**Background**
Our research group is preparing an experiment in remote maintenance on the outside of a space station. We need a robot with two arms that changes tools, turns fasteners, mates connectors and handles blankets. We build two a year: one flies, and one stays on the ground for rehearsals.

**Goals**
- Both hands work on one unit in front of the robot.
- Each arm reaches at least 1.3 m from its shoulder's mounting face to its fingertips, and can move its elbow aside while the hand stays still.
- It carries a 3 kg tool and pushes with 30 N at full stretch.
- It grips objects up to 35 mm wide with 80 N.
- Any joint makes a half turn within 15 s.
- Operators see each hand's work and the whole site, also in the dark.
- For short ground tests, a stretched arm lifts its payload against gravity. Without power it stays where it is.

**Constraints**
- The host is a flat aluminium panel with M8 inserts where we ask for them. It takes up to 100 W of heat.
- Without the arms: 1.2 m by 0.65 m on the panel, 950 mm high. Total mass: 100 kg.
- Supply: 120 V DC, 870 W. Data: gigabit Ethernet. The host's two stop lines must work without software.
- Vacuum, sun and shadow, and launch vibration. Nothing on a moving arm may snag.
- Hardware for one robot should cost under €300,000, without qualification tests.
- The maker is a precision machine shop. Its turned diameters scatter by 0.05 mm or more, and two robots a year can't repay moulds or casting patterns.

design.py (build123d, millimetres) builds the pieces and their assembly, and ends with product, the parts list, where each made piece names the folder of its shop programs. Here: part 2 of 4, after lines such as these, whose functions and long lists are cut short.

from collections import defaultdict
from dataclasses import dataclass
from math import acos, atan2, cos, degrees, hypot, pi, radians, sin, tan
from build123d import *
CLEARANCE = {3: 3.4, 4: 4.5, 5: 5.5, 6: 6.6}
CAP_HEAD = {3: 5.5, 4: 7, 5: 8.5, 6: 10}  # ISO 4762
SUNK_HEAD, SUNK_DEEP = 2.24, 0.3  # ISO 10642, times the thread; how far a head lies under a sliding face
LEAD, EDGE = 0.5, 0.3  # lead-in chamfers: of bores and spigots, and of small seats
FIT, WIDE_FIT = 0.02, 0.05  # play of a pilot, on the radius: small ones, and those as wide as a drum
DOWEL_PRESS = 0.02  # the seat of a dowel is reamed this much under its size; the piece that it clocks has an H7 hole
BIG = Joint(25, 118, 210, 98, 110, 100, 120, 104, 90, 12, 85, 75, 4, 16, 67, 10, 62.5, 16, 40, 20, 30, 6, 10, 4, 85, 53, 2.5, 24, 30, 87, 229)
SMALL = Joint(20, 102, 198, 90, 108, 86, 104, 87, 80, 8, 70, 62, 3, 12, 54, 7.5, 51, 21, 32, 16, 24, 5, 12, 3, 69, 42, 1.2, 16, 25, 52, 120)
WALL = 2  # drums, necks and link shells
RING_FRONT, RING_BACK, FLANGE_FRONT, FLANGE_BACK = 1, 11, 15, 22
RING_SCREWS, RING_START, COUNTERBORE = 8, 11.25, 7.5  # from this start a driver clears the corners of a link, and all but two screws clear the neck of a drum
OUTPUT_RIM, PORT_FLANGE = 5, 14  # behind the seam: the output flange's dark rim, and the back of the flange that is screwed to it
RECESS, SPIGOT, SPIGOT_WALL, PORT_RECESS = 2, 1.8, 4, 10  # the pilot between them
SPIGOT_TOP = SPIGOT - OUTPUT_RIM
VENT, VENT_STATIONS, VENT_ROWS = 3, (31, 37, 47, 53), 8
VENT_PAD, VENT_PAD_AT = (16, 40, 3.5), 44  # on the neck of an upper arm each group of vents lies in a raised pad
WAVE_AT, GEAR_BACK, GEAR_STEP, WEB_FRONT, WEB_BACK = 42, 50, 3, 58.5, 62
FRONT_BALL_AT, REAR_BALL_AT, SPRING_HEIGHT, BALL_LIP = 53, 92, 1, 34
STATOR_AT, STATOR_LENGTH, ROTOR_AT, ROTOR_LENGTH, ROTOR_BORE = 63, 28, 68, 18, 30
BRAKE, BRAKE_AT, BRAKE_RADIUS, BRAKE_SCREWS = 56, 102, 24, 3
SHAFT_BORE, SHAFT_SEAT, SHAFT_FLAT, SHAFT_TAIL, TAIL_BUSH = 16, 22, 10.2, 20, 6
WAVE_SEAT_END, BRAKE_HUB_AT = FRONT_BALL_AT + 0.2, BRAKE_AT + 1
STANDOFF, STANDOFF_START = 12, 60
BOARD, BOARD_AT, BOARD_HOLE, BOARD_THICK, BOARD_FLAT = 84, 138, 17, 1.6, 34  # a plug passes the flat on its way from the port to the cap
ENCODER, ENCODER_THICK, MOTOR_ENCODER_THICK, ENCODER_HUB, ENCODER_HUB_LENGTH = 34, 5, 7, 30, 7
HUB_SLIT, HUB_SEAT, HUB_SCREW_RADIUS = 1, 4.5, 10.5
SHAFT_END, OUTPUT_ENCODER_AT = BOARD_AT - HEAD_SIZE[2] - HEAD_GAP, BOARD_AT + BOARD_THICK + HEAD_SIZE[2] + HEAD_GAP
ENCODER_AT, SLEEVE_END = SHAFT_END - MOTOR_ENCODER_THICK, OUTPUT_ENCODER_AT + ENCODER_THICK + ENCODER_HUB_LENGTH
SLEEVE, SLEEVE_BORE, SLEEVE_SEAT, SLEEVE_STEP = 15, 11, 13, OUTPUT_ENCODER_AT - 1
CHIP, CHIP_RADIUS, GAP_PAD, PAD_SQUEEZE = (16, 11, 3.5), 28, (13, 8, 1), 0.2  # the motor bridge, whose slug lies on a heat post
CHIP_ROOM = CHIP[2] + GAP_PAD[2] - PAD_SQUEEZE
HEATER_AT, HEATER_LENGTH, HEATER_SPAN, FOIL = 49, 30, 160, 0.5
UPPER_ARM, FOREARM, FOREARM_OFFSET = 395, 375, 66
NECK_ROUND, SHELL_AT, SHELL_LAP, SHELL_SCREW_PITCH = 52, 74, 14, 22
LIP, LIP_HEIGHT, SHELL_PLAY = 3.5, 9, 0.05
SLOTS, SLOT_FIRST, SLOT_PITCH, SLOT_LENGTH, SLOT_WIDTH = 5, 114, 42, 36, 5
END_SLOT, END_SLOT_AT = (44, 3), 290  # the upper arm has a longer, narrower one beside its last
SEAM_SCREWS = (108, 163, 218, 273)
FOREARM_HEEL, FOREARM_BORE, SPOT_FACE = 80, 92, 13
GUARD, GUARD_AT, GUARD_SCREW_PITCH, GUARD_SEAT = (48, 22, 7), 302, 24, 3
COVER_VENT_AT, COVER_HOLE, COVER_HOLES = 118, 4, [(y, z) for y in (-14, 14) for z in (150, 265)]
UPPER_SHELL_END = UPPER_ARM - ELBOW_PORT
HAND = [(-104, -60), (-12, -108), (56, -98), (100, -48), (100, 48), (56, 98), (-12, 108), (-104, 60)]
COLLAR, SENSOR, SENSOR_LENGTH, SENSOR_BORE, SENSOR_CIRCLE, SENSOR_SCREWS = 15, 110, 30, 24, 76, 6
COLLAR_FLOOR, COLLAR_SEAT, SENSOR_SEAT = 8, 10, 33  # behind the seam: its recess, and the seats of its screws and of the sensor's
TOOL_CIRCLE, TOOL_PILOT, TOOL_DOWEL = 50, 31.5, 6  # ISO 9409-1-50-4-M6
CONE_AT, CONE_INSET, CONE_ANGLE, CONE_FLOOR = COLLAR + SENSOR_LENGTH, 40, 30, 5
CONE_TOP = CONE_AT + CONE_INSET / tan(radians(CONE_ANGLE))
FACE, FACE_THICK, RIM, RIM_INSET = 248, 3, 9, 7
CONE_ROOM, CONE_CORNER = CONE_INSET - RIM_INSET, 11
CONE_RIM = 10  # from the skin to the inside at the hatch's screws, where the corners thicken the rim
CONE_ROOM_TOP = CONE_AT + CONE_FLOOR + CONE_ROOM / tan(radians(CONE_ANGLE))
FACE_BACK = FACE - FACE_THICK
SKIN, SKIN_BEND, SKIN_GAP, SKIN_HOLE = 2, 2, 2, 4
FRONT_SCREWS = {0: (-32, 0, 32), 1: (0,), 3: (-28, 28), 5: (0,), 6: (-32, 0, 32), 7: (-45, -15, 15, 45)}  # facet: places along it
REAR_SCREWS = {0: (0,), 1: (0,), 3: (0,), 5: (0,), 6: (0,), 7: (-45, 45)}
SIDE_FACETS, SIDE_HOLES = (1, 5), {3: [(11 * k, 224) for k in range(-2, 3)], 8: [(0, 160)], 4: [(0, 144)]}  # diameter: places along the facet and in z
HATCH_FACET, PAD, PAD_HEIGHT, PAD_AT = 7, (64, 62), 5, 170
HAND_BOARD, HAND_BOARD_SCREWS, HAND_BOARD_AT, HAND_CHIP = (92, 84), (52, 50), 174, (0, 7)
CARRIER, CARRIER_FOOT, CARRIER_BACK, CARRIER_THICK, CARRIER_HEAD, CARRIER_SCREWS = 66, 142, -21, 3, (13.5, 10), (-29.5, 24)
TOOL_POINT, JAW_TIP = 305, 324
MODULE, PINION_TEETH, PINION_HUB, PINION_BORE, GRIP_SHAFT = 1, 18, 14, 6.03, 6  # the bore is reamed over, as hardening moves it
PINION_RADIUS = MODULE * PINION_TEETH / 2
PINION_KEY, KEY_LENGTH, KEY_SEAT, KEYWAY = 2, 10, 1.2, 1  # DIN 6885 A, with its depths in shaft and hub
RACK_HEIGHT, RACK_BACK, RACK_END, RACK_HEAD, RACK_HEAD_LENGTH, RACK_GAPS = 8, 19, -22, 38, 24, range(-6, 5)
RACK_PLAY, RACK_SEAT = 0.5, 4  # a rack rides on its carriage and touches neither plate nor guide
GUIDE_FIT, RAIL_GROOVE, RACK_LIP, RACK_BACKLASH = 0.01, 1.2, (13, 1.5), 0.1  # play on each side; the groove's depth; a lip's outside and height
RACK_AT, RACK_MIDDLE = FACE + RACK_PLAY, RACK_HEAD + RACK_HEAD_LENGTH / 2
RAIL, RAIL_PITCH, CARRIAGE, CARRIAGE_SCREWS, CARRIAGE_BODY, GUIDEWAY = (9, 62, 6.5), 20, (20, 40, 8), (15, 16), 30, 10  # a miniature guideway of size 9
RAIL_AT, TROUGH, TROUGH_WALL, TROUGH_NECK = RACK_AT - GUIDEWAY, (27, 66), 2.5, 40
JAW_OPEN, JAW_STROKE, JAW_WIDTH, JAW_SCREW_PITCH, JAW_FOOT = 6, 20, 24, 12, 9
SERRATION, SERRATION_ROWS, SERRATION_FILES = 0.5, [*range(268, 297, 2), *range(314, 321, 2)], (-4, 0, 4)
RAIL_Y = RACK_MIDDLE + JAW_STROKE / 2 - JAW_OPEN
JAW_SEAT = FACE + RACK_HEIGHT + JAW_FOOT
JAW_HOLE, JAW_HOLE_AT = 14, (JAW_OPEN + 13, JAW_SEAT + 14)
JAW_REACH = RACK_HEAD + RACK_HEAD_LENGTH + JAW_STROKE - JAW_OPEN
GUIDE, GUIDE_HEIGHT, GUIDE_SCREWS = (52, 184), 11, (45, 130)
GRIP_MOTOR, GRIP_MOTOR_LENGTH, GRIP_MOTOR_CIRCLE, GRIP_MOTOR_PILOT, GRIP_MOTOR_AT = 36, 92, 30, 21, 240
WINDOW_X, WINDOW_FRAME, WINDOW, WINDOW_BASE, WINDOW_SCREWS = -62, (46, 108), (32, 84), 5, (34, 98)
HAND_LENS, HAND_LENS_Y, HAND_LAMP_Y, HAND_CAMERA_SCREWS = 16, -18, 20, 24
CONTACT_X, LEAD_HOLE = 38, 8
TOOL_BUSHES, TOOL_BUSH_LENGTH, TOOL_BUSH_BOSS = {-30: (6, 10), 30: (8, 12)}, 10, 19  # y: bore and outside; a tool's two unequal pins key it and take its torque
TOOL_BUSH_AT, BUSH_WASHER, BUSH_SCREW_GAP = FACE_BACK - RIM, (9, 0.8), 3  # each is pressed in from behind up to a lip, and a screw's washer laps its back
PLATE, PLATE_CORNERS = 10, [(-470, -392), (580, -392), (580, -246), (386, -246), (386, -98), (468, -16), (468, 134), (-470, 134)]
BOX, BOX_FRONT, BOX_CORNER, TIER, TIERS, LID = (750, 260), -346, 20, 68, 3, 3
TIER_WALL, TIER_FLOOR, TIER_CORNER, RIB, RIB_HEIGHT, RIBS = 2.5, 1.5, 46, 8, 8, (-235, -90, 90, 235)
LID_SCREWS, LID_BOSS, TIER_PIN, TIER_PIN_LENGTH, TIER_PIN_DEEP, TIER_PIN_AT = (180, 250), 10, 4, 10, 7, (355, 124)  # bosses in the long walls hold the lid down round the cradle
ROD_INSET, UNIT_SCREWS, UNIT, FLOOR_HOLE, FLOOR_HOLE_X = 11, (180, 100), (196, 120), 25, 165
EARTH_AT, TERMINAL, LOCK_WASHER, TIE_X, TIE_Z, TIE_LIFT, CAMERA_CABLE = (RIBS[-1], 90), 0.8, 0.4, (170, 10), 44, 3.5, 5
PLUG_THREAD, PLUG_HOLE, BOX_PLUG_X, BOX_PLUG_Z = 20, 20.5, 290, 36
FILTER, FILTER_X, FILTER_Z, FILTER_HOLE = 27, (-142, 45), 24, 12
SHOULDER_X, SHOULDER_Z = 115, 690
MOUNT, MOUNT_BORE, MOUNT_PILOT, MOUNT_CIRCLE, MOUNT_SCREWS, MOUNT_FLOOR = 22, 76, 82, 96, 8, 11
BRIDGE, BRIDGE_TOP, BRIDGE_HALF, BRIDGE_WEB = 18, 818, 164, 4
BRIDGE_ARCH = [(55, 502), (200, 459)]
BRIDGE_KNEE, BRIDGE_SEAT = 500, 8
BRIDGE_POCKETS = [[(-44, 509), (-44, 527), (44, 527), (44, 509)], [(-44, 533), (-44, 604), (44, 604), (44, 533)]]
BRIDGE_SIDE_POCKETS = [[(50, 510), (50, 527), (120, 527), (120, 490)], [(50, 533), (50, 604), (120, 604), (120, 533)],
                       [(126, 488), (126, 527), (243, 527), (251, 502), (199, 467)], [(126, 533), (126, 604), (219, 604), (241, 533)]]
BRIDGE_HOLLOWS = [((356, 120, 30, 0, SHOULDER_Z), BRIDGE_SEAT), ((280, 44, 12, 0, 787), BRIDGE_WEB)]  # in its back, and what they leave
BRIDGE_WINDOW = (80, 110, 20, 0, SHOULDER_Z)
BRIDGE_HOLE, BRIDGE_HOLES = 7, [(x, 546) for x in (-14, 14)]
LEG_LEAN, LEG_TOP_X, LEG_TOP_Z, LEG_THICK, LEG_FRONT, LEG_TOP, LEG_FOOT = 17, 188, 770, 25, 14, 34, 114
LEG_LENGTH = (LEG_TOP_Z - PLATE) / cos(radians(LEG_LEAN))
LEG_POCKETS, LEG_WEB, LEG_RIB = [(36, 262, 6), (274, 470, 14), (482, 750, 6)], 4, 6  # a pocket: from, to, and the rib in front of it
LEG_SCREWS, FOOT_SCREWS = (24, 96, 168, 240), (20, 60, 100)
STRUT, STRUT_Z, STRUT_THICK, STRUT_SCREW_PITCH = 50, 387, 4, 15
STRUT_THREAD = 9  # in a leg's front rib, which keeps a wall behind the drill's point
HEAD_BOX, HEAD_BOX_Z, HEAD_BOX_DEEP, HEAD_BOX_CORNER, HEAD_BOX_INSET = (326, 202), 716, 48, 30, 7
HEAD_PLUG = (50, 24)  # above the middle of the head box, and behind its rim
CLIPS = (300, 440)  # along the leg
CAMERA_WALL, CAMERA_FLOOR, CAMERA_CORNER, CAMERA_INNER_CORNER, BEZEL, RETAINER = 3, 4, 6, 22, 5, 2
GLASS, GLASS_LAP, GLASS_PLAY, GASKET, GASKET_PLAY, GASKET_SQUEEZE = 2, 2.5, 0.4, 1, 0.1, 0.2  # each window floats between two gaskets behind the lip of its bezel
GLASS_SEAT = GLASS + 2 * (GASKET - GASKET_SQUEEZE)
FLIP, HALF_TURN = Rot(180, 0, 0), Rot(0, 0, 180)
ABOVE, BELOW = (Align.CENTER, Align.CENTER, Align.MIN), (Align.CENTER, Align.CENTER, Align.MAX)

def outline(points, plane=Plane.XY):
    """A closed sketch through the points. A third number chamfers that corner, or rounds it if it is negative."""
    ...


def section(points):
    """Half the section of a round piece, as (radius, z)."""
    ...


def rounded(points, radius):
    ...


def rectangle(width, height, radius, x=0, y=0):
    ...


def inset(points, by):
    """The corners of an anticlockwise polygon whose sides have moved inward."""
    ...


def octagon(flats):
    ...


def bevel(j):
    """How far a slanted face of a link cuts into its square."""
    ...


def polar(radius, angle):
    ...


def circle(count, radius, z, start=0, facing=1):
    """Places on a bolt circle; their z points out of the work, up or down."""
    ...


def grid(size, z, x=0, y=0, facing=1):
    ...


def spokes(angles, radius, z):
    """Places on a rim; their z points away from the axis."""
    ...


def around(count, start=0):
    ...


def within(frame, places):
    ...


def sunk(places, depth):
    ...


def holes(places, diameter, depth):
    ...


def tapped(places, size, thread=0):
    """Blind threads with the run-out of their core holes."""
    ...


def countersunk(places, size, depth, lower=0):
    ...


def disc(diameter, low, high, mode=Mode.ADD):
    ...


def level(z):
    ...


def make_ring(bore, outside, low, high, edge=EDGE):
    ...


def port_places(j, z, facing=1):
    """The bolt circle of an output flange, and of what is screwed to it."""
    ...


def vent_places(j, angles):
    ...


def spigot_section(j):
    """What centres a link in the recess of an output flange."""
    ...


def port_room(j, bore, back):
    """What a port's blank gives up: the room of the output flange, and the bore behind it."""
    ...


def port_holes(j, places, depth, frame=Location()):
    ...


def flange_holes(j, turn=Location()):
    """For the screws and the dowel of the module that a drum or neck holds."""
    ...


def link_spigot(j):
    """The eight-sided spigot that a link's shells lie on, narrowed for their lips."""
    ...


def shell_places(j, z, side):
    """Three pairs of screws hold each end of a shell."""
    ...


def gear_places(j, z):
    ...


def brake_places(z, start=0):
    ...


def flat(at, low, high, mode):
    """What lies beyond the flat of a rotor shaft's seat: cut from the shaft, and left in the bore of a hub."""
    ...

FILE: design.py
def make_circular_spline(j):
    with BuildPart() as spline:
        disc(j.gear, j.gear_seat, GEAR_BACK)
        disc(j.gear_pilot, j.gear_seat - GEAR_STEP, j.gear_seat)
        disc(j.cup + 0.2, j.gear_seat - GEAR_STEP, GEAR_BACK, Mode.SUBTRACT)
        holes(gear_places(j, GEAR_BACK), CLEARANCE[j.gear_screw], j.gear_width)
    return spline.part


def make_wave_generator(j):
    rim = j.cup / 2 - 0.7
    with BuildPart() as wave:
        revolve(section([(SHAFT_SEAT / 2, WAVE_AT), (rim, WAVE_AT, LEAD), (rim, GEAR_BACK), (14, GEAR_BACK), (14, FRONT_BALL_AT), (SHAFT_SEAT / 2, FRONT_BALL_AT, EDGE)]), Axis.Z)
        flat(SHAFT_FLAT, WAVE_AT, FRONT_BALL_AT, Mode.ADD)
    return wave.part


def make_stator(j):
    outside, bore, low, high = j.stator / 2 - FIT, j.stator_bore / 2, STATOR_AT, STATOR_AT + STATOR_LENGTH
    with BuildPart() as stator:
        revolve(section([(bore + 2, low, -2), (outside, low, EDGE), (outside, high - 6), (outside - 1, high - 6), (outside - 1, high), (bore + 2, high, -2), (bore + 2, high - 6), (bore, high - 6), (bore, low + 6), (bore + 2, low + 6)]), Axis.Z)
    return stator.part


def make_brake_body(j):
    back = j.brake_back
    with BuildPart() as brake:
        disc(BRAKE, BRAKE_AT, back)
        disc(30, BRAKE_AT, back, Mode.SUBTRACT)
        disc(40, BRAKE_AT + 3, BRAKE_AT + 6, Mode.SUBTRACT)
        holes(brake_places(back), CLEARANCE[3], j.brake_length)
        holes(brake_places(back, STANDOFF_START), 3, 8)
    return brake.part


def make_brake_disc():
    """Its hub floats on the shaft's flat, between a shoulder and the motor's encoder ring."""
    end = ENCODER_AT - 0.2
    with BuildPart() as brake:
        add(make_ring(SHAFT_SEAT, 26, BRAKE_HUB_AT, end))
        add(make_ring(24, 39, BRAKE_AT + 3.2, BRAKE_AT + 5.8))
        flat(SHAFT_FLAT, BRAKE_HUB_AT, end, Mode.ADD)
    return brake.part


def encoder_screw_place():
    return spokes([STANDOFF_START / 2], ENCODER / 2, ENCODER_AT + MOTOR_ENCODER_THICK / 2 - LEAD)


def make_motor_encoder_ring():
    with BuildPart() as ring:
        add(make_ring(SHAFT_TAIL, ENCODER, ENCODER_AT, SHAFT_END))
        holes(encoder_screw_place(), 3, ENCODER / 2)
    return ring.part


def hub_screw_place(y):
    """Across the slit of the output encoder's hub."""
    return Pos(HUB_SCREW_RADIUS, y, SLEEVE_END - ENCODER_HUB_LENGTH / 2) * Rot(-90, 0, 0)


def make_output_encoder_ring():
    """Its clamp hub lets the gap to the read heads be set, and the board come off."""
    foot, reach = OUTPUT_ENCODER_AT + ENCODER_THICK, ENCODER_HUB / 2
    with BuildPart() as ring:
        add(make_ring(SLEEVE_SEAT, ENCODER, OUTPUT_ENCODER_AT, foot))
        add(make_ring(SLEEVE_SEAT, ENCODER_HUB, OUTPUT_ENCODER_AT + 1, SLEEVE_END))
        for x, y, size in ((0, -HUB_SLIT / 2, (reach, HUB_SLIT, ENCODER_HUB_LENGTH)), (0, -reach, (reach, ENCODER_HUB, HUB_SLIT / 2)), (HUB_SCREW_RADIUS - 3, HUB_SEAT, (reach, reach, ENCODER_HUB_LENGTH))):
            with Locations((x, y, foot)):
                Box(*size, align=Align.MIN, mode=Mode.SUBTRACT)
        holes([hub_screw_place(HUB_SEAT)], CLEARANCE[3], HUB_SEAT)
        holes([hub_screw_place(0)], 3, reach)
    return ring.part


def make_heater(radius):
    """A foil that is stuck round a case, on its +x side."""
    with BuildPart() as heater:
        with BuildSketch(Plane.XZ.rotated((0, 0, -HEATER_SPAN / 2))) as foil, Locations((radius, 0)):
            Rectangle(FOIL, HEATER_LENGTH, align=Align.MIN)
        revolve(foil.sketch, Axis.Z, HEATER_SPAN)
    return heater.part


# ================================================================ links
def link_neck_section(j):
    corner, end = j.flats / 2 / cos(pi / 8) + 0.5, SHELL_AT + SHELL_LAP
    return [(j.ring / 2, FLANGE_FRONT, LEAD), (j.ring / 2, FLANGE_BACK, LEAD), (j.drum / 2, FLANGE_BACK, -1), (j.drum / 2, NECK_ROUND), (corner, SHELL_AT - 2), (corner, end),
            (j.link_bore / 2, end, LEAD), (j.link_bore / 2, SHELL_AT - 2), (j.bore / 2, SHELL_AT - 10), (j.bore / 2, FLANGE_FRONT, LEAD)]


def neck_places(j):
    return shell_places(j, SHELL_AT + SHELL_LAP / 2, 0) + shell_places(j, SHELL_AT + SHELL_LAP / 2, 180)


def make_link_neck(j):
    """The round end of a link, which holds the joint that rolls it."""
    with BuildPart() as neck:
        revolve(section(link_neck_section(j)), Axis.Z)
        for z, length, keep in ((NECK_ROUND, SHELL_AT - NECK_ROUND, octagon(j.flats)), (SHELL_AT, SHELL_LAP, link_spigot(j))):
            with BuildSketch(level(z)):
                Circle(j.ring)
                add(outline(keep), mode=Mode.SUBTRACT)
            extrude(amount=length, mode=Mode.SUBTRACT)
        flange_holes(j, HALF_TURN)
        holes(neck_places(j), 4, 12)
        holes(vent_places(j, around(4)), VENT, 2 * WALL + 1)
    return neck.part


def vent_pad_outline():
    return rectangle(*VENT_PAD[:2], 2, 0, VENT_PAD_AT)


def vent_pad_places():
    return sunk(vent_places(BIG, (0,)), 1 - VENT_PAD[2])


def make_vent_pad():
    """Its hollow underside is bonded on the round of the neck, and its end clears the flat."""
    with BuildPart() as pad:
        extrude(outline(vent_pad_outline(), Plane.YZ.offset(BIG.drum / 2 + VENT_PAD[2])), -2 * VENT_PAD[2])
        disc(BIG.drum, FLANGE_BACK, NECK_ROUND, Mode.SUBTRACT)
        extrude(outline(octagon(BIG.flats + 2 * SHELL_PLAY), level(NECK_ROUND)), SHELL_AT - NECK_ROUND, mode=Mode.SUBTRACT)
        holes(vent_pad_places(), VENT, 2 * VENT_PAD[2])
    return pad.part


def slot_stations():
    return [SLOT_FIRST + SLOT_PITCH * k for k in range(SLOTS)]


def slot_places(j):
    return [Pos(-j.flats / 2, 0, z) * Rot(0, -90, 0) for z in slot_stations()]


def dot_places(j):
    """A small vent beside each end of each slot, on the slanted faces."""
    return [Rot(0, 0, 180 + 45 * side) * Pos(j.flats / 2, -side * 12, z) * Rot(0, 90, 0) for side in (-1, 1) for z in slot_stations()]


def seam_places(j, x, side):
    return [Pos(x, side * j.flats / 2, z) * Rot(-90 * side, 0, 0) for z in SEAM_SCREWS]


def cut_slots(j):
    with BuildSketch(*[Plane(place) for place in slot_places(j)]) as slots:
        SlotOverall(SLOT_LENGTH, SLOT_WIDTH, rotation=90)
    extrude(slots.sketch, -WALL, mode=Mode.SUBTRACT)
    holes(dot_places(j), VENT, WALL)


def shell_wall(j, lip):
    """A quarter of a link's wall as (across, depth from the parting): outside first, from the middle of its floor."""
    half, floor = j.flats / 2, j.flats / 2 - WALL
    inner = floor - LIP * lip
    edge = [(half, 0), (floor - SHELL_PLAY, 0), (floor - SHELL_PLAY, -LIP_HEIGHT), (inner, -LIP_HEIGHT)] if lip else [(half, 0), (floor, 0)]
    return [(0, half), (half - bevel(j), half), (half, half - bevel(j)), *edge, (inner, floor * (1 + tan(pi / 8)) - inner), (floor * tan(pi / 8), floor), (0, floor)]


def shell_section(j, side, lips):
    """Half a link across its axis, on that side of x; lips says which of its edges, -y and +y, carry one."""
    left, right = shell_wall(j, lips[0]), shell_wall(j, lips[1])
    return [(side * depth, -y) for y, depth in left[1:-1]] + [(side * depth, y) for y, depth in right[-2:0:-1]]


def upper_shell_places():
    return shell_places(BIG, SHELL_AT + SHELL_LAP / 2, 180) + shell_places(BIG, UPPER_SHELL_END - SHELL_LAP / 2, 180)


def end_slot_place():
    return Pos(-BIG.flats / 2, 0, END_SLOT_AT) * Rot(0, -90, 0)


def make_upper_arm_shell():
    """Two of these, turned half round, make the upper arm."""
    with BuildPart() as shell:
        extrude(outline(shell_section(BIG, -1, (False, True)), level(SHELL_AT)), UPPER_SHELL_END - SHELL_AT)
        cut_slots(BIG)
        with BuildSketch(Plane(end_slot_place())):
            SlotOverall(*END_SLOT, rotation=90)
        extrude(amount=-WALL, mode=Mode.SUBTRACT)
        holes(upper_shell_places(), CLEARANCE[4], WALL)
        holes(seam_places(BIG, -LIP_HEIGHT / 2, -1), CLEARANCE[3], WALL + 1)
        holes(seam_places(BIG, LIP_HEIGHT / 2, 1), 3, WALL + LIP + 1)
    return shell.part


def forearm_port():
    """The elbow's output flange, seen from the forearm; its x runs toward the wrist."""
    return (Pos(-FOREARM, 0, -FOREARM_OFFSET) * Rot(0, 90, 0)).inverse() * HALF_TURN


def forearm_screws(z, facing=1):
    """Of the flange's eight screws, four stand round the heel and two inside the shell; the two under its walls are left out."""
    places = port_places(SMALL, z, facing)
    return places[2:6], [places[0], places[-1]]


def guard_frames():
    """A guard lies over the seam on each side of the forearm, ahead of the elbow."""
    return [Pos(-LIP_HEIGHT / 2, side * SMALL.flats / 2, GUARD_AT) * Rot(-90 * side, 0, 0) * Rot(0, 0, 90) for side in (-1, 1)]


def guard_places(z):
    return [Pos(side * GUARD_SCREW_PITCH / 2, 0, z) for side in (-1, 1)]


def forearm_guard_places():
    return [place for frame in guard_frames() for place in within(frame, guard_places(0))]


def guard_side():
    length, _, height = GUARD
    return [(-length / 2, 0), (length / 2, 0), (length / 2, height, 1 - height), (-length / 2, height, 1 - height)]


def make_forearm_guard():
    with BuildPart() as guard:
        extrude(outline(guard_side(), Plane.XZ), GUARD[1] / 2, both=True)
        holes(guard_places(GUARD[2]), CLEARANCE[3], GUARD[2])
        holes(guard_places(GUARD[2]), CAP_HEAD[3] + LEAD, GUARD[2] - GUARD_SEAT)
    return guard.part


def cover_place(y, z):
    return Pos(SMALL.flats / 2, y, z) * Rot(0, 90, 0)


def heel(points, side):
    """A forearm's quarter section, laid where the straight part ends."""
    return outline([(side * depth, y) for y, depth in points], level(FOREARM))


def make_forearm_cover():
    elbow = Axis((0, 0, FOREARM), (1, 0, 0))
    with BuildPart() as cover:
        extrude(outline(shell_section(SMALL, 1, (True, True)), level(SHELL_AT)), FOREARM - SHELL_AT)
        revolve(heel(shell_wall(SMALL, True), 1), elbow, 180)
        holes(shell_places(SMALL, SHELL_AT + SHELL_LAP / 2, 0), CLEARANCE[4], WALL)
        holes(forearm_seam_places() + forearm_guard_places(), 3, WALL + LIP + 1)
        holes([cover_place(0, COVER_VENT_AT)], FILTER_HOLE, WALL)
        holes([cover_place(*at) for at in COVER_HOLES], COVER_HOLE, WALL)
    return cover.part


def forearm_seam_places():
    x = -LIP_HEIGHT / 2
    return seam_places(SMALL, x, -1) + seam_places(SMALL, x, 1) + [Pos(x, 0, FOREARM) * Rot(angle, 0, 0) * Pos(0, 0, SMALL.flats / 2) for angle in (-60, 60)]


def make_forearm_shell():
    j, half, elbow = SMALL, SMALL.flats / 2, Axis((0, 0, FOREARM), (1, 0, 0))
    room = [(0, 0), *shell_wall(j, False)[-4:]]
    run_out = [(0, half - bevel(j)), (1, half - bevel(j)), (1 + bevel(j), half), (0, half)]
    with BuildPart() as shell:
        with BuildSketch(Plane.YZ):
            with Locations((0, (SHELL_AT + FOREARM) / 2)):
                Rectangle(j.flats, FOREARM - SHELL_AT)
            with Locations((0, FOREARM)):
                Circle(half)
        extrude(amount=-half)
        with Locations(forearm_port()):
            Cylinder(j.ring / 2, PORT_FLANGE, align=BELOW)
        for side in (-1, 1):  # the slanted faces run out before the flange
            y, z = side * (half + 1), FOREARM - FOREARM_HEEL
            slant = outline([(-depth, y - side * r) for r, depth in run_out], level(z))
            extrude(slant, SHELL_AT - z, mode=Mode.SUBTRACT)
            revolve(slant, Axis((0, y, z), (1, 0, 0)), mode=Mode.SUBTRACT)
        extrude(outline([(-d, -y) for y, d in room[1:-1]] + [(-d, y) for y, d in room[-2:0:-1]], level(SHELL_AT)), FOREARM - SHELL_AT, mode=Mode.SUBTRACT)
        revolve(heel(room, -1), elbow, 180, mode=Mode.SUBTRACT)
        revolve(outline(port_room(j, FOREARM_BORE, FOREARM_OFFSET), Plane(forearm_port() * Rot(90, 0, 0))), elbow, mode=Mode.SUBTRACT)
        port_holes(j, sum(forearm_screws(-OUTPUT_RIM), []), PORT_FLANGE + WALL - OUTPUT_RIM, forearm_port())
        holes(within(forearm_port(), forearm_screws(-PORT_FLANGE - WALL)[1]), SPOT_FACE, half - WALL)
        cut_slots(j)
        holes(shell_places(j, SHELL_AT + SHELL_LAP / 2, 180), CLEARANCE[4], WALL)
        holes(forearm_seam_places() + forearm_guard_places(), CLEARANCE[3], WALL + 1)
    return shell.part


# ================================================================ hand
def collar_section():
    j, inside = SMALL, SMALL.drum / 2 - SPIGOT_WALL
    return [(SENSOR_BORE / 2, -COLLAR_FLOOR, LEAD), (inside, -COLLAR_FLOOR), (inside, SPIGOT_TOP), *spigot_section(j), (j.ring / 2, -OUTPUT_RIM, LEAD), (j.ring / 2, -COLLAR, LEAD),
            (TOOL_PILOT / 2 - FIT, -COLLAR), (TOOL_PILOT / 2 - FIT, -COLLAR - 3, LEAD), (SENSOR_BORE / 2, -COLLAR - 3)]


def sensor_places(z, facing=1):
    return circle(SENSOR_SCREWS, SENSOR_CIRCLE / 2, z, 0, facing)


def make_sensor_collar():
    with BuildPart() as collar:
        revolve(section(collar_section()), Axis.Z)
        port_holes(SMALL, port_places(SMALL, -OUTPUT_RIM), COLLAR)
        holes(port_places(SMALL, -COLLAR, -1), COUNTERBORE, COLLAR - COLLAR_SEAT)
        holes(sensor_places(-COLLAR_FLOOR), 5, COLLAR)
        holes([collar_dowel(-COLLAR_FLOOR)], TOOL_DOWEL - DOWEL_PRESS, COLLAR)
    return collar.part


def tool_places(z):
    return circle(4, TOOL_CIRCLE / 2, z, 45)


def tool_dowel(z):
    return Pos(TOOL_CIRCLE / 2, 0, z)


def collar_dowel(z):
    return HALF_TURN * tool_dowel(z)


def make_force_sensor():
    with BuildPart() as sensor:
        disc(SENSOR, COLLAR, CONE_AT)
        chamfer(sensor.edges().filter_by(GeomType.CIRCLE), 1)
        disc(SENSOR_BORE, COLLAR, CONE_AT, Mode.SUBTRACT)
        disc(TOOL_PILOT, CONE_AT - 4, CONE_AT, Mode.SUBTRACT)
        disc(TOOL_PILOT, COLLAR, COLLAR + 4, Mode.SUBTRACT)
        holes(sensor_places(CONE_AT), CLEARANCE[5], SENSOR_LENGTH)
        holes(sensor_places(CONE_AT), CAP_HEAD[5] + 1, CONE_AT - SENSOR_SEAT)
        holes([tool_dowel(COLLAR) * FLIP], TOOL_DOWEL, 5)
        holes(tool_places(CONE_AT), 6, 10)
        holes([tool_dowel(CONE_AT)], TOOL_DOWEL, 5)
    return sensor.part


def facet(k, along, z):
    """A place on the hand's outside; its z points out."""
    a, b = Vector(HAND[k]), Vector(HAND[(k + 1) % len(HAND)])
    way = (b - a).normalized()
    return Plane((a + b) / 2 + way * along + Vector(0, 0, z), way, way.cross(Vector(0, 0, 1))).location


def hand_places(front, facets=range(8)):
    table, z = (FRONT_SCREWS, FACE_BACK - RIM / 2) if front else (REAR_SCREWS, CONE_TOP + RIM / 2)
    return [facet(k, along, z) for k, row in table.items() if k in facets for along in row]


def hand_spigot():
    return rounded(inset(HAND, SKIN + SHELL_PLAY), 3)


def cone_room(flare):
    """The inside of the hand cone, where it has widened so much beyond its floor."""
    return rounded(inset(HAND, CONE_INSET - flare), CONE_CORNER + flare)

def make_hand_cone():
    floor = CONE_AT + CONE_FLOOR
    with BuildPart() as cone:
        loft([outline(inset(HAND, CONE_INSET), level(CONE_AT)), outline(HAND, level(CONE_TOP))], ruled=True)
        extrude(outline(hand_spigot(), level(CONE_TOP)), RIM)
        disc(TOOL_PILOT - 2 * FIT, CONE_AT - 3, CONE_AT)
        mouth = outline(cone_room(CONE_ROOM), level(CONE_ROOM_TOP))
        loft([outline(cone_room(0), level(floor)), mouth], ruled=True, mode=Mode.SUBTRACT)
        extrude(mouth, CONE_TOP + RIM - CONE_ROOM_TOP, mode=Mode.SUBTRACT)
        disc(SENSOR_BORE, CONE_AT - 3, floor, Mode.SUBTRACT)
        holes(tool_places(floor), CLEARANCE[6], CONE_FLOOR)
        holes([tool_dowel(floor)], TOOL_DOWEL, CONE_FLOOR)
        holes(hand_places(False), 3, CONE_RIM + 1)
    return cone.part


def make_hand_shell():
    """Seven of the hand's eight faces, bent from one sheet."""
    with BuildPart() as shell:
        extrude(outline(rounded(HAND, SKIN + SKIN_BEND), level(CONE_TOP)), FACE_BACK - CONE_TOP)
        extrude(outline(rounded(inset(HAND, SKIN), SKIN_BEND), level(CONE_TOP)), FACE_BACK - CONE_TOP, mode=Mode.SUBTRACT)
        ends = [facet(k, way * (facet_length(k) / 2 - SKIN_GAP - 1), 0) for k, way in ((0, -1), (6, 1))]
        (a, b), (c, d) = ([tuple((end * Pos(0, 0, z)).position)[:2] for z in (5, -5)] for end in ends)
        extrude(outline([a, b, d, c, (HAND[0][0] - 10, c[1]), (HAND[0][0] - 10, a[1])], level(CONE_TOP)), FACE_BACK - CONE_TOP, mode=Mode.SUBTRACT)
        holes(hand_places(True, range(7)) + hand_places(False, range(7)), SKIN_HOLE, SKIN)
        for diameter, places in SIDE_HOLES.items():
            holes([facet(k, *at) for k in SIDE_FACETS for at in places], diameter, SKIN)
    return shell.part


def facet_length(k):
    return (Vector(HAND[k]) - Vector(HAND[(k + 1) % len(HAND)])).length


def carrier_plane(forward=0):
    """Seen from the hatch's side, so far in front of the carrier's back: x across the hand, y along it, z toward the motor."""
    return Plane((CARRIER_BACK - forward, 0, HAND_BOARD_AT), (0, 1, 0), (1, 0, 0))


def hand_board_frame():
    """Its chips face the carrier, and its sockets the hatch."""
    return carrier_plane(CARRIER_THICK + STANDOFF + BOARD_THICK).location


def carrier_steps():
    """Plate, head and the boss under the motor bridge, each with its height over the back."""
    top, foot = FACE_BACK - HAND_BOARD_AT, CARRIER_FOOT - HAND_BOARD_AT
    band = lambda low, high: [(-CARRIER / 2, low), (CARRIER / 2, low), (CARRIER / 2, high), (-CARRIER / 2, high)]
    return [(band(foot, top), CARRIER_THICK), (band(top - CARRIER_HEAD[1], top), CARRIER_HEAD[0]), (rectangle(GAP_PAD[0], GAP_PAD[1] + 1, 1, *HAND_CHIP), CARRIER_THICK + STANDOFF - CHIP_ROOM)]


def carrier_places(z):
    x, y = CARRIER_SCREWS
    return [Pos(x, side * y, z) for side in (-1, 1)]


def carrier_standoffs():
    return within(carrier_plane(CARRIER_THICK).location, grid(HAND_BOARD_SCREWS, 0, facing=-1))


def make_board_carrier():
    """Holds the hand's board behind the hatch, and leads its heat into the face plate."""
    with BuildPart() as carrier:
        for points, height in carrier_steps():
            extrude(outline(points, carrier_plane()), -height)
        holes(carrier_standoffs(), 3, CARRIER_THICK)
        tapped(carrier_places(FACE_BACK), 3)
    return carrier.part


def hatch_outline():
    return rectangle(facet_length(HATCH_FACET) - 3, FACE_BACK - CONE_TOP, 1, 0, (FACE_BACK + CONE_TOP) / 2)


def make_hand_hatch():
    face = Plane(facet(HATCH_FACET, 0, 0))
    with BuildPart() as hatch:
        extrude(outline(hatch_outline(), face), -SKIN)
        extrude(outline(rectangle(*PAD, 3, 0, PAD_AT), face), PAD_HEIGHT)
        holes(hand_places(True, [HATCH_FACET]) + hand_places(False, [HATCH_FACET]), CLEARANCE[3], SKIN)
    return hatch.part


def make_hand_board():
    return make_flat(rectangle(*HAND_BOARD, 3), BOARD_THICK, {3.2: flat_holes(Location(), grid(HAND_BOARD_SCREWS, 0))})


def grip_motor_places(z):
    return circle(4, GRIP_MOTOR_CIRCLE / 2, z, 45)


def hand_camera_places(z):
    return [Pos(WINDOW_X + side * HAND_CAMERA_SCREWS / 2, HAND_LENS_Y, z) for side in (-1, 1)]


def lead_places():
    return [Pos(WINDOW_X, HAND_LAMP_Y, FACE), Pos(CONTACT_X, 0, FACE)]


def twice(points):
    """An outline on the +y side, and the same turned half round."""
    return [points, [(-x, -y, *corner) for x, y, *corner in points]]


def trough(wall=0):
    return twice(rectangle(TROUGH[0] + 2 * wall, TROUGH[1] + 2 * wall, 3.5 + wall, 0, RAIL_Y))


def rail_grooves():
    """They are cut in one set-up with the motor's pilot."""
    return twice(rectangle(RAIL[0] + 2 * GUIDE_FIT, TROUGH[1], 1.6, 0, RAIL_Y))


def spine():
    """The motor's boss, which runs out into the walls of both troughs."""
    boss, wall, end = GRIP_MOTOR / 2 + 2, TROUGH[0] / 2 + TROUGH_WALL, RAIL_Y + TROUGH[1] / 2 + TROUGH_WALL
    half = [(boss, boss, -8), (wall, TROUGH_NECK, -8), (wall, end, -3.5 - TROUGH_WALL), (-wall, end, -3.5 - TROUGH_WALL), (-wall, TROUGH_NECK, -8), (-boss, boss, -8)]
    return sum(twice(half), [])


def rail_places(z):
    return [Pos(0, RAIL_Y + RAIL_PITCH * k, z) * FLIP for k in (-1, 0, 1)]


def face_rail_places():
    return [turn * place for turn in (Location(), HALF_TURN) for place in rail_places(FACE_BACK - RIM)]


def tool_bush_place(y):
    """The mouth of its seat, in the back of the face plate."""
    return Pos(CONTACT_X, y, TOOL_BUSH_AT) * FLIP


def bush_screw_place(y):
    return tool_bush_place(y) * Pos(TOOL_BUSHES[y][1] / 2 + BUSH_SCREW_GAP, 0, 0)


def tool_bush_boss(y):
    return rectangle(TOOL_BUSH_BOSS + 2 * BUSH_SCREW_GAP, TOOL_BUSH_BOSS, 9, CONTACT_X + BUSH_SCREW_GAP, y)


def make_face_plate():
    with BuildPart() as plate:
        extrude(outline(rounded(HAND, SKIN + SKIN_BEND), level(FACE_BACK)), FACE_THICK)
        extrude(outline(hand_spigot(), level(FACE_BACK)), -RIM)
        extrude(outline(rounded(inset(HAND, RIM_INSET), 8), level(FACE_BACK)), -RIM, mode=Mode.SUBTRACT)
        extrude(outline(spine(), level(FACE_BACK)), GRIP_MOTOR_AT - FACE_BACK)
        for walls, room, groove in zip(trough(TROUGH_WALL), trough(), rail_grooves()):
            extrude(outline(walls, level(FACE_BACK)), -RIM)
            extrude(outline(room, level(FACE)), RAIL_AT + RAIL_GROOVE - FACE, mode=Mode.SUBTRACT)
            extrude(outline(groove, level(RAIL_AT)), RAIL_GROOVE, mode=Mode.SUBTRACT)
        for y, (bore, outside) in TOOL_BUSHES.items():
            extrude(outline(tool_bush_boss(y), level(FACE_BACK)), TOOL_BUSH_AT - FACE_BACK)
            holes([tool_bush_place(y)], outside - DOWEL_PRESS, TOOL_BUSH_LENGTH)
            holes([tool_bush_place(y)], bore + 2 * LEAD, FACE - TOOL_BUSH_AT)
            tapped([bush_screw_place(y)], 3)
        disc(GRIP_MOTOR_PILOT, GRIP_MOTOR_AT, FACE, Mode.SUBTRACT)
        countersunk(grip_motor_places(FACE), 3, FACE - GRIP_MOTOR_AT, SUNK_DEEP)
        countersunk(carrier_places(FACE), 3, FACE_THICK)
        holes(face_rail_places(), CLEARANCE[4], RAIL_AT - FACE_BACK + RIM)
        holes(grid(GUIDE_SCREWS, FACE) + grid(WINDOW_SCREWS, FACE, WINDOW_X) + hand_camera_places(FACE), CLEARANCE[3], FACE_THICK)
        holes([Pos(WINDOW_X, HAND_LENS_Y, FACE)], HAND_LENS, FACE_THICK)
        holes(lead_places(), LEAD_HOLE, FACE_THICK)
        holes(hand_places(True), 3, RIM_INSET + 1)
    return plate.part


def rail_section(play=0):
    """As (x, z): a race runs along each flank. Its balls are left out"""
    half, top = RAIL[0] / 2 + play, RAIL_AT + RAIL[2]
    flank = [(half, RAIL_AT), (half, top - 2.8), (half - 0.8, top - 2), (half, top - 1.2), (half, top + play)]
    return flank + [(-x, z) for x, z in reversed(flank)]


def make_rail():
    with BuildPart() as rail:
        extrude(outline(rail_section(), Plane.XZ.offset(-RAIL_Y)), RAIL[1] / 2, both=True)
        holes(rail_places(RAIL_AT), 4, 5)
    return rail.part


def carriage_places(z):
    return grid(CARRIAGE_SCREWS, z, 0, RACK_MIDDLE)


def make_carriage():
    width, length, height = CARRIAGE
    with BuildPart() as carriage:
        with Locations((0, RACK_MIDDLE, RACK_AT - height)):
            Box(width, CARRIAGE_BODY, height, align=ABOVE)
            Box(width, length, height - LEAD, align=ABOVE)
        extrude(outline(rail_section(WIDE_FIT), Plane.XZ.offset(-RACK_MIDDLE)), length / 2, both=True, mode=Mode.SUBTRACT)
        holes(carriage_places(RACK_AT), 3, 3.5)
    return carriage.part


def guide_channel():
    return rectangle(2 * (RACK_BACK + RACK_PLAY), 2 * JAW_REACH, 3.5)


def guide_slot():
    return rectangle(JAW_WIDTH + 1, 2 * RAIL_Y + TROUGH[1], 3.5)


def make_jaw_guide():
    with BuildPart() as guide:
        extrude(outline(rectangle(*GUIDE, 6), level(FACE)), GUIDE_HEIGHT)
        chamfer(guide.edges().group_by(Axis.Z)[-1], 1)
        extrude(outline(guide_channel(), level(FACE)), RACK_HEIGHT + RACK_PLAY, mode=Mode.SUBTRACT)
        extrude(outline(guide_slot(), level(FACE)), GUIDE_HEIGHT, mode=Mode.SUBTRACT)
        tapped(grid(GUIDE_SCREWS, FACE, facing=-1), 3)
    return guide.part


def rack_blank():
    tip, end = PINION_RADIUS - MODULE, RACK_HEAD + RACK_HEAD_LENGTH
    return [(tip, RACK_END), (RACK_BACK, RACK_END, 1), (RACK_BACK, end, -4), (-RACK_BACK, end, -4), (-RACK_BACK, RACK_HEAD, 1), (tip, RACK_HEAD, -3.5)]


def jaw_places(z):
    return [Pos(side * JAW_SCREW_PITCH / 2, RACK_MIDDLE, z) for side in (-1, 1)]


def rack_lips(stock=0):
    """They embrace the carriage; stock is what is left for grinding."""
    inside, end = CARRIAGE[0] / 2 + GUIDE_FIT - stock, RACK_HEAD + RACK_HEAD_LENGTH
    return [[(side * x, y) for x, y in ((inside, RACK_HEAD), (RACK_LIP[0], RACK_HEAD), (RACK_LIP[0], end), (inside, end))] for side in (-1, 1)]


def make_rack():
    flank, gap = tan(radians(20)), pi * MODULE / 4 + RACK_BACKLASH / 2
    with BuildPart() as rack:
        extrude(outline(rack_blank(), level(RACK_AT)), RACK_HEIGHT - RACK_PLAY)
        for lip in rack_lips():
            extrude(outline(lip, level(RACK_AT)), -RACK_LIP[1])
        with BuildSketch(level(FACE)):
            with Locations(*[(PINION_RADIUS, pi * MODULE * k) for k in RACK_GAPS]):
                Polygon(*[(x * MODULE, side * (gap - x * MODULE * flank)) for x, side in ((-1.1, -1), (1.25, -1), (1.25, 1), (-1.1, 1))], align=None)
        extrude(amount=RACK_HEIGHT, mode=Mode.SUBTRACT)
        holes(jaw_places(FACE + RACK_HEIGHT), 4, RACK_HEIGHT)
        holes(carriage_places(FACE + RACK_HEIGHT), CLEARANCE[3], RACK_HEIGHT)
        holes(carriage_places(FACE + RACK_HEIGHT), CAP_HEAD[3] + LEAD, RACK_SEAT)
    return rack.part


def jaw_side():
    """A jaw seen from the side, with the notch that locks behind a tool's lug."""
    y, z, end = JAW_OPEN, FACE + RACK_HEIGHT, RACK_HEAD + RACK_HEAD_LENGTH
    return [(y, z + 1), (RACK_HEAD - 4, z + 1, -3.5), (RACK_HEAD, z), (end, z), (end, JAW_SEAT, 1), (y + 26, JAW_SEAT, -5), (y + 26, JAW_TIP - 32), (y + 8, JAW_TIP, -3), (y, JAW_TIP, 2),
            (y, TOOL_POINT + 7), (y + 5, TOOL_POINT + 4, -3.5), (y + 5, TOOL_POINT - 4, -3.5), (y, TOOL_POINT - 7)]


def jaw_front():
    half = JAW_WIDTH / 2
    return [(-half, FACE), (half, FACE), (half, JAW_TIP - 26), (half - 6, JAW_TIP), (6 - half, JAW_TIP), (-half, JAW_TIP - 26)]


def make_jaw():
    with BuildPart() as jaw:
        extrude(outline(jaw_side(), Plane.YZ), JAW_WIDTH / 2, both=True)
        extrude(outline(jaw_front(), Plane.XZ), GUIDE[1], both=True, mode=Mode.INTERSECT)
        holes([Pos(JAW_WIDTH / 2, *JAW_HOLE_AT) * Rot(0, 90, 0)], JAW_HOLE, JAW_WIDTH)
        holes(jaw_places(JAW_SEAT), CLEARANCE[4], JAW_FOOT)
        with Locations(*[Pos(0, JAW_OPEN, z) * Rot(45, 0, 0) for z in SERRATION_ROWS]):  # crossed grooves bite into what has no lug
            Box(JAW_WIDTH, *[hypot(SERRATION, SERRATION)] * 2, mode=Mode.SUBTRACT)
        with Locations(*[Pos(x, JAW_OPEN, FACE) * Rot(0, 0, 45) for x in SERRATION_FILES]):
            Box(*[hypot(SERRATION, SERRATION)] * 2, JAW_TIP - FACE, align=ABOVE, mode=Mode.SUBTRACT)
    return jaw.part


def pinion_section():
    low, high, tip = FACE + 0.5, FACE + RACK_HEIGHT - 0.5, PINION_RADIUS + MODULE
    return [(PINION_BORE / 2, GRIP_MOTOR_AT + 2.5), (PINION_HUB / 2, GRIP_MOTOR_AT + 2.5, EDGE), (PINION_HUB / 2, low), (tip, low), (tip, high), (PINION_BORE / 2, high)]


def pinion_screw_place():
    return spokes([90], PINION_HUB / 2, GRIP_MOTOR_AT + 5.5)


def make_pinion():
    base, root = PINION_RADIUS * cos(radians(20)), PINION_RADIUS - 1.25 * MODULE
    involute = lambda r: degrees(tan(acos(base / r)) - acos(base / r))
    half_gap = lambda r: 90 / PINION_TEETH + 0.15 - involute(PINION_RADIUS) + involute(r)
    radii = [base + (PINION_RADIUS + 1.2 * MODULE - base) * k / 4 for k in range(5)]
    with BuildPart() as pinion:
        revolve(section(pinion_section()), Axis.Z)
        with BuildSketch(level(FACE)) as gap:
            with BuildLine():
                flanks = [Spline(*[polar(r, 180 / PINION_TEETH + side * half_gap(r)) for r in radii]) for side in (-1, 1)]
                Polyline(flanks[0] @ 0, *[polar(root, 180 / PINION_TEETH + side * half_gap(base)) for side in (-1, 1)], flanks[1] @ 0)
                Line(flanks[0] @ 1, flanks[1] @ 1)
            make_face()
        for angle in around(PINION_TEETH):
            extrude(Rot(0, 0, angle) * gap.sketch, RACK_HEIGHT, dir=(0, 0, 1), mode=Mode.SUBTRACT)
        holes(pinion_screw_place(), 3, PINION_HUB / 2)
        with Locations((0, 0, GRIP_MOTOR_AT)):
            Box(GRIP_SHAFT / 2 + KEYWAY, PINION_KEY, FACE + RACK_HEIGHT - GRIP_MOTOR_AT, align=(Align.MIN, Align.CENTER, Align.MIN), mode=Mode.SUBTRACT)
    return pinion.part


def make_key():
    """It carries the jaws' torque; the set screw only keeps the pinion in its place."""
    with BuildPart() as key:
        with BuildSketch(Plane.YZ.offset(GRIP_SHAFT / 2 - KEY_SEAT)), Locations((0, FACE + 1)):
            SlotOverall(KEY_LENGTH, PINION_KEY, rotation=90)
        extrude(amount=PINION_KEY)
    return key.part


def make_grip_motor():
    with BuildPart() as motor:
        disc(GRIP_MOTOR, GRIP_MOTOR_AT - 40, GRIP_MOTOR_AT)
        disc(GRIP_MOTOR - 4, GRIP_MOTOR_AT - GRIP_MOTOR_LENGTH, GRIP_MOTOR_AT - 40)
        disc(GRIP_MOTOR_PILOT - 2 * FIT, GRIP_MOTOR_AT, GRIP_MOTOR_AT + 2)
        disc(GRIP_SHAFT + 0.04, GRIP_MOTOR_AT - 16, GRIP_MOTOR_AT + 2, Mode.SUBTRACT)
        holes(grip_motor_places(GRIP_MOTOR_AT), 3, 6)
    return motor.part


def make_grip_shaft():
    with BuildPart() as shaft:
        disc(GRIP_SHAFT - 0.02, GRIP_MOTOR_AT - 15.9, FACE + 7)
        with Locations((0, GRIP_SHAFT / 2, GRIP_MOTOR_AT + 3)):
            Box(GRIP_SHAFT, 1, 20, align=ABOVE, mode=Mode.SUBTRACT)
        add(make_key(), mode=Mode.SUBTRACT)
    return shaft.part


def glass_seat(window, play=0):
    return rectangle(window[0] + 2 * (GLASS_LAP - play), window[1] + 2 * (GLASS_LAP - play), 3.5 + GLASS_LAP - play)


def window_opening(window):
    return rectangle(*window, 3.5)


def make_gasket(window):
    return make_flat(glass_seat(window, GASKET_PLAY), GASKET, {}, [window_opening(window)])


def window_base_holes():
    return {CLEARANCE[3]: flat_holes(Location(), grid(WINDOW_SCREWS, 0))}


def make_window_base():
    return make_flat(rectangle(*WINDOW_FRAME, 6), WINDOW_BASE, window_base_holes(), [window_opening(WINDOW)])


def make_window_frame():
    with BuildPart() as frame:
        extrude(outline(rectangle(*WINDOW_FRAME, 6)), BEZEL)
        chamfer(frame.edges().group_by(Axis.Z)[-1], 1)
        extrude(outline(window_opening(WINDOW)), BEZEL, mode=Mode.SUBTRACT)
        extrude(outline(glass_seat(WINDOW)), GLASS_SEAT, mode=Mode.SUBTRACT)
        holes(grid(WINDOW_SCREWS, BEZEL), 3, BEZEL)
    return frame.part


def make_glass(window):
    with BuildPart() as glass:
        extrude(outline(glass_seat(window, GLASS_PLAY)), GLASS)
    return glass.part


def make_hand_camera():
    with BuildPart() as camera:
        with Locations((WINDOW_X, HAND_LENS_Y, FACE_BACK)):
            Box(30, 30, 24, align=BELOW)
            Cylinder(HAND_LENS / 2 - 0.5, FACE_THICK + WINDOW_BASE - 1, align=ABOVE)
        holes(hand_camera_places(FACE_BACK), 3, 7)
    return camera.part


def make_block(width, depth, height, radius=1):
    with BuildPart() as block:
        extrude(outline(rectangle(width, depth, radius)), height)
    return block.part


def make_contact_block():
    with BuildPart() as block:
        Box(12, 32, 7, align=ABOVE)
        with GridLocations(5, 9, 2, 3):
            Cylinder(1, 10, align=ABOVE)
    return block.part


# ================================================================ frame and box
def leg_frame(side):
    """x runs down the leg, y to the rear, z out of its inner face; the far leg is the mirror image, with z inward."""
    down = Vector(side * sin(radians(LEG_LEAN)), 0, -cos(radians(LEG_LEAN)))
    return Plane((side * LEG_TOP_X, LEG_FRONT, LEG_TOP_Z), down, down.cross(Vector(0, 1, 0))).location


def leg_x(z):
    return LEG_TOP_X + (LEG_TOP_Z - z) * tan(radians(LEG_LEAN))


def leg_depth(along):
    return LEG_TOP + (LEG_FOOT - LEG_TOP) * along / LEG_LENGTH


def leg_outline():
    return [(0, 0, -4), (LEG_LENGTH + 10, 0), (LEG_LENGTH + 10, leg_depth(LEG_LENGTH + 10)), (0, LEG_TOP, -4)]


def leg_pockets():
    return [rounded([(a, front), (b, front), (b, leg_depth(b) - LEG_RIB), (a, leg_depth(a) - LEG_RIB)], 9) for a, b, front in LEG_POCKETS]


def leg_places(side):
    """Where the screws to the bridge, the strut and the base plate enter a leg, as it stands."""
    frame, strut = leg_frame(side), (LEG_TOP_Z - STRUT_Z) / cos(radians(LEG_LEAN)) + LEG_THICK / 2 * tan(radians(LEG_LEAN))
    foot_x = side * (leg_x(PLATE) + LEG_THICK / 2 / cos(radians(LEG_LEAN)) - 2.5)
    return {"bridge": [frame * Pos(along, MOUNT + BRIDGE / 2 - LEG_FRONT, side * LEG_WEB) * Rot(90 - 90 * side, 0, 0) for along in LEG_SCREWS],
            "strut": [frame * Pos(strut + STRUT_SCREW_PITCH * k, 0, side * LEG_THICK / 2) * Rot(90, 0, 0) for k in (-1, 0, 1)],
            "foot": [Pos(foot_x, LEG_FRONT + y, PLATE) * FLIP for y in FOOT_SCREWS],
            "clip": [frame * Pos(along, leg_depth(along) - 16, LEG_WEB) for along in CLIPS if side > 0]}


def make_leg(side):
    back, places = leg_frame(side).inverse(), leg_places(side)
    with BuildPart() as leg:
        extrude(outline(leg_outline()), side * LEG_THICK)
        split(bisect_by=Plane(back * Pos(0, 0, PLATE)), keep=Keep.TOP)
        for pocket in leg_pockets():
            extrude(outline(pocket, level(side * LEG_WEB)), side * LEG_THICK, mode=Mode.SUBTRACT)
        holes(within(back, places["bridge"]), CLEARANCE[6], LEG_WEB)
        holes(within(back, sunk(places["bridge"][:1], LEG_WEB - LEG_THICK)), CAP_HEAD[6] + 1, LEG_THICK - LEG_WEB)
        tapped(within(back, places["strut"]), 5, STRUT_THREAD)
        tapped(within(back, places["foot"]), 6)
        if places["clip"]:
            holes(within(back, places["clip"]), 4, LEG_WEB)
    return leg.part


def bridge_outline():
    half = [*BRIDGE_ARCH, (leg_x(BRIDGE_KNEE), BRIDGE_KNEE), (LEG_TOP_X, LEG_TOP_Z), (BRIDGE_HALF, BRIDGE_TOP, -8)]
    half[0] = (*half[0], -40)
    return half + [(-p[0], *p[1:]) for p in reversed(half)]


def bridge_pockets():
    return [rounded(p, 5) for p in BRIDGE_POCKETS + BRIDGE_SIDE_POCKETS + [[(-x, z) for x, z in p] for p in BRIDGE_SIDE_POCKETS]]


def bridge_frame():
    """x across, y up, z to the front; the front face is z = 0."""
    return Pos(0, MOUNT, 0) * Rot(90, 0, 0)


def mount_frame(side):
    return Pos(side * SHOULDER_X, 0, SHOULDER_Z) * Rot(90, 0, 0) * Rot(0, 0, 90 * side + 90)


def mount_places(z, facing):
    return circle(MOUNT_SCREWS, MOUNT_CIRCLE / 2, z, 22.5, facing)


def head_box_screws():
    return HEAD_BOX[0] - 2 * HEAD_BOX_INSET, HEAD_BOX[1] - 2 * HEAD_BOX_INSET


def make_bridge():
    with BuildPart() as bridge:
        extrude(outline(bridge_outline()), -BRIDGE)
        for pocket in bridge_pockets():
            extrude(outline(pocket), BRIDGE_WEB - BRIDGE, mode=Mode.SUBTRACT)
        for hollow, left in BRIDGE_HOLLOWS:
            extrude(outline(rectangle(*hollow), level(-BRIDGE)), BRIDGE - left, mode=Mode.SUBTRACT)
        extrude(outline(rectangle(*BRIDGE_WINDOW), level(-BRIDGE)), BRIDGE - BRIDGE_WEB, mode=Mode.SUBTRACT)
        for side in (-1, 1):
            shoulder = Pos(side * SHOULDER_X, SHOULDER_Z, 0)
            holes([shoulder], MOUNT_PILOT, BRIDGE)
            with Locations(shoulder):
                Cone(MOUNT_PILOT / 2, MOUNT_PILOT / 2 + LEAD, LEAD, align=BELOW, mode=Mode.SUBTRACT)
            holes(within(shoulder, mount_places(0, 1)), CLEARANCE[6], BRIDGE)
            tapped(within(bridge_frame().inverse(), sunk(leg_places(side)["bridge"], LEG_WEB)), 6)
        tapped(grid(head_box_screws(), -BRIDGE, 0, HEAD_BOX_Z, -1), 4)
        holes([Pos(*at) for at in BRIDGE_HOLES], BRIDGE_HOLE, BRIDGE)
    return bridge.part


def mount_section():
    j, inside, pilot = BIG, BIG.drum / 2 - SPIGOT_WALL, MOUNT_PILOT / 2 - WIDE_FIT
    return [(MOUNT_BORE / 2, -MOUNT_FLOOR, LEAD), (inside, -MOUNT_FLOOR), (inside, SPIGOT_TOP), *spigot_section(j), (j.ring / 2, -OUTPUT_RIM, LEAD), (j.ring / 2, -MOUNT, LEAD),
            (pilot, -MOUNT), (pilot, -MOUNT - 4, LEAD), (MOUNT_BORE / 2, -MOUNT - 4)]


def make_shoulder_mount():
    with BuildPart() as mount:
        revolve(section(mount_section()), Axis.Z)
        port_holes(BIG, port_places(BIG, -OUTPUT_RIM), MOUNT)
        holes(port_places(BIG, -MOUNT, -1), COUNTERBORE, MOUNT - PORT_FLANGE)
        holes(mount_places(-MOUNT_FLOOR, 1), 6, MOUNT - MOUNT_FLOOR)
    return mount.part


def head_box_frame():
    """Its rim lies on the back of the bridge; z points forward, out of its opening."""
    return bridge_frame() * Pos(0, HEAD_BOX_Z, -BRIDGE)


def head_plug_place():
    return Pos(HEAD_BOX[0] / 2, HEAD_PLUG[0], -HEAD_PLUG[1]) * Rot(0, 90, 0)


def head_box_room():
    return rectangle(HEAD_BOX[0] - 2 * TIER_WALL, HEAD_BOX[1] - 2 * TIER_WALL, HEAD_BOX_CORNER)


def make_head_box():
    with BuildPart() as box:
        extrude(outline(rectangle(*HEAD_BOX, 8)), -HEAD_BOX_DEEP)
        extrude(outline(head_box_room()), TIER_FLOOR - HEAD_BOX_DEEP, mode=Mode.SUBTRACT)
        holes(grid(head_box_screws(), 0), CLEARANCE[4], HEAD_BOX_DEEP)
        holes([head_plug_place()], PLUG_HOLE, TIER_WALL + 1)
    return box.part


def strut_frame():
    return Pos(0, LEG_FRONT, 0) * Rot(90, 0, 0)


def strut_outline():
    out = LEG_THICK / cos(radians(LEG_LEAN))
    half = [(leg_x(z) + out, z, -3) for z in (STRUT_Z - STRUT / 2, STRUT_Z + STRUT / 2)]
    return half + [(-x, z, r) for x, z, r in reversed(half)]


def flat_holes(frame, places):
    """Where screws pass a flat piece that lies in this frame."""
    return [tuple((frame.inverse() * place).position)[:2] for place in places]


def strut_holes():
    return flat_holes(strut_frame(), leg_places(-1)["strut"] + leg_places(1)["strut"])


def make_flat(points, thick, bores, windows=()):
    """A plate cut from sheet; bores maps a diameter to its places."""
    with BuildPart() as plate:
        with BuildSketch():
            add(outline(points))
            for window in windows:
                add(outline(window), mode=Mode.SUBTRACT)
            for diameter, places in bores.items():
                with Locations(*places):
                    Circle(diameter / 2, mode=Mode.SUBTRACT)
        extrude(amount=thick)
    return plate.part


def make_strut():
    return make_flat(strut_outline(), STRUT_THICK, {CLEARANCE[5]: strut_holes()})


def rod_grid(z, y=0):
    return grid((BOX[0] - 2 * ROD_INSET, BOX[1] - 2 * ROD_INSET), z, 0, y)


def lid_bosses():
    """The bosses of the rear wall, from right to left; each rounds off into the wall."""
    wall, tip = BOX[1] / 2 - TIER_WALL, BOX[1] / 2 - LID_BOSS
    return [(side * LID_SCREWS[0] / 2 + x, y, corner) for side in (1, -1) for x, y, corner in ((11, wall, -11), (3.5, tip, -4), (-3.5, tip, -4), (-11, wall, -11))]


def tier_room():
    corners = rectangle(BOX[0] - 2 * TIER_WALL, BOX[1] - 2 * TIER_WALL, TIER_CORNER)
    return sum(twice([corners[2], *lid_bosses(), corners[3]]), [])


def tier_pin_places(z, facing=1):
    return grid([2 * v for v in TIER_PIN_AT], z, facing=facing)[::2]


def tier_slot_place():
    """Its x points at the round hole."""
    return tier_pin_places(TIER)[1] * Rot(0, 0, 180 + degrees(atan2(*TIER_PIN_AT[::-1])))


def tier_bays():
    """The floor between the ribs; it stops short of the long walls where they have bosses."""
    edges = [-BOX[0] / 2 + TIER_WALL - RIB / 2, *RIBS, BOX[0] / 2 - TIER_WALL + RIB / 2]
    depth = lambda a, b: BOX[1] / 2 - (TIER_WALL if max(abs(a), abs(b)) > RIBS[-1] else LID_BOSS - 4)
    corner = lambda x: -TIER_CORNER if abs(x) > RIBS[-1] + RIB else -11
    return [[(x, y, corner(x)) for x, y in ((a + RIB / 2, -depth(a, b)), (b - RIB / 2, -depth(a, b)), (b - RIB / 2, depth(a, b)), (a + RIB / 2, depth(a, b)))] for a, b in zip(edges, edges[1:])]


def filter_places():
    return [Pos(x, -BOX[1] / 2, FILTER_Z) * Rot(90, 0, 0) for x in FILTER_X]


def box_plug_place(side=1):
    """Every tier has a connector on the right of its rear wall; the computer's has the host's data connector on the left."""
    return Pos(side * BOX_PLUG_X, BOX[1] / 2, BOX_PLUG_Z) * Rot(-90, 0, 0)


def converter_places(z, y=0):
    return grid(UNIT_SCREWS, z, 0, y) + [Pos(side * UNIT_SCREWS[0] / 2, y, z) for side in (-1, 1)]


def tie_places():
    return [Pos(x, BOX[1] / 2, TIE_Z) * Rot(-90, 0, 0) for x in TIE_X]
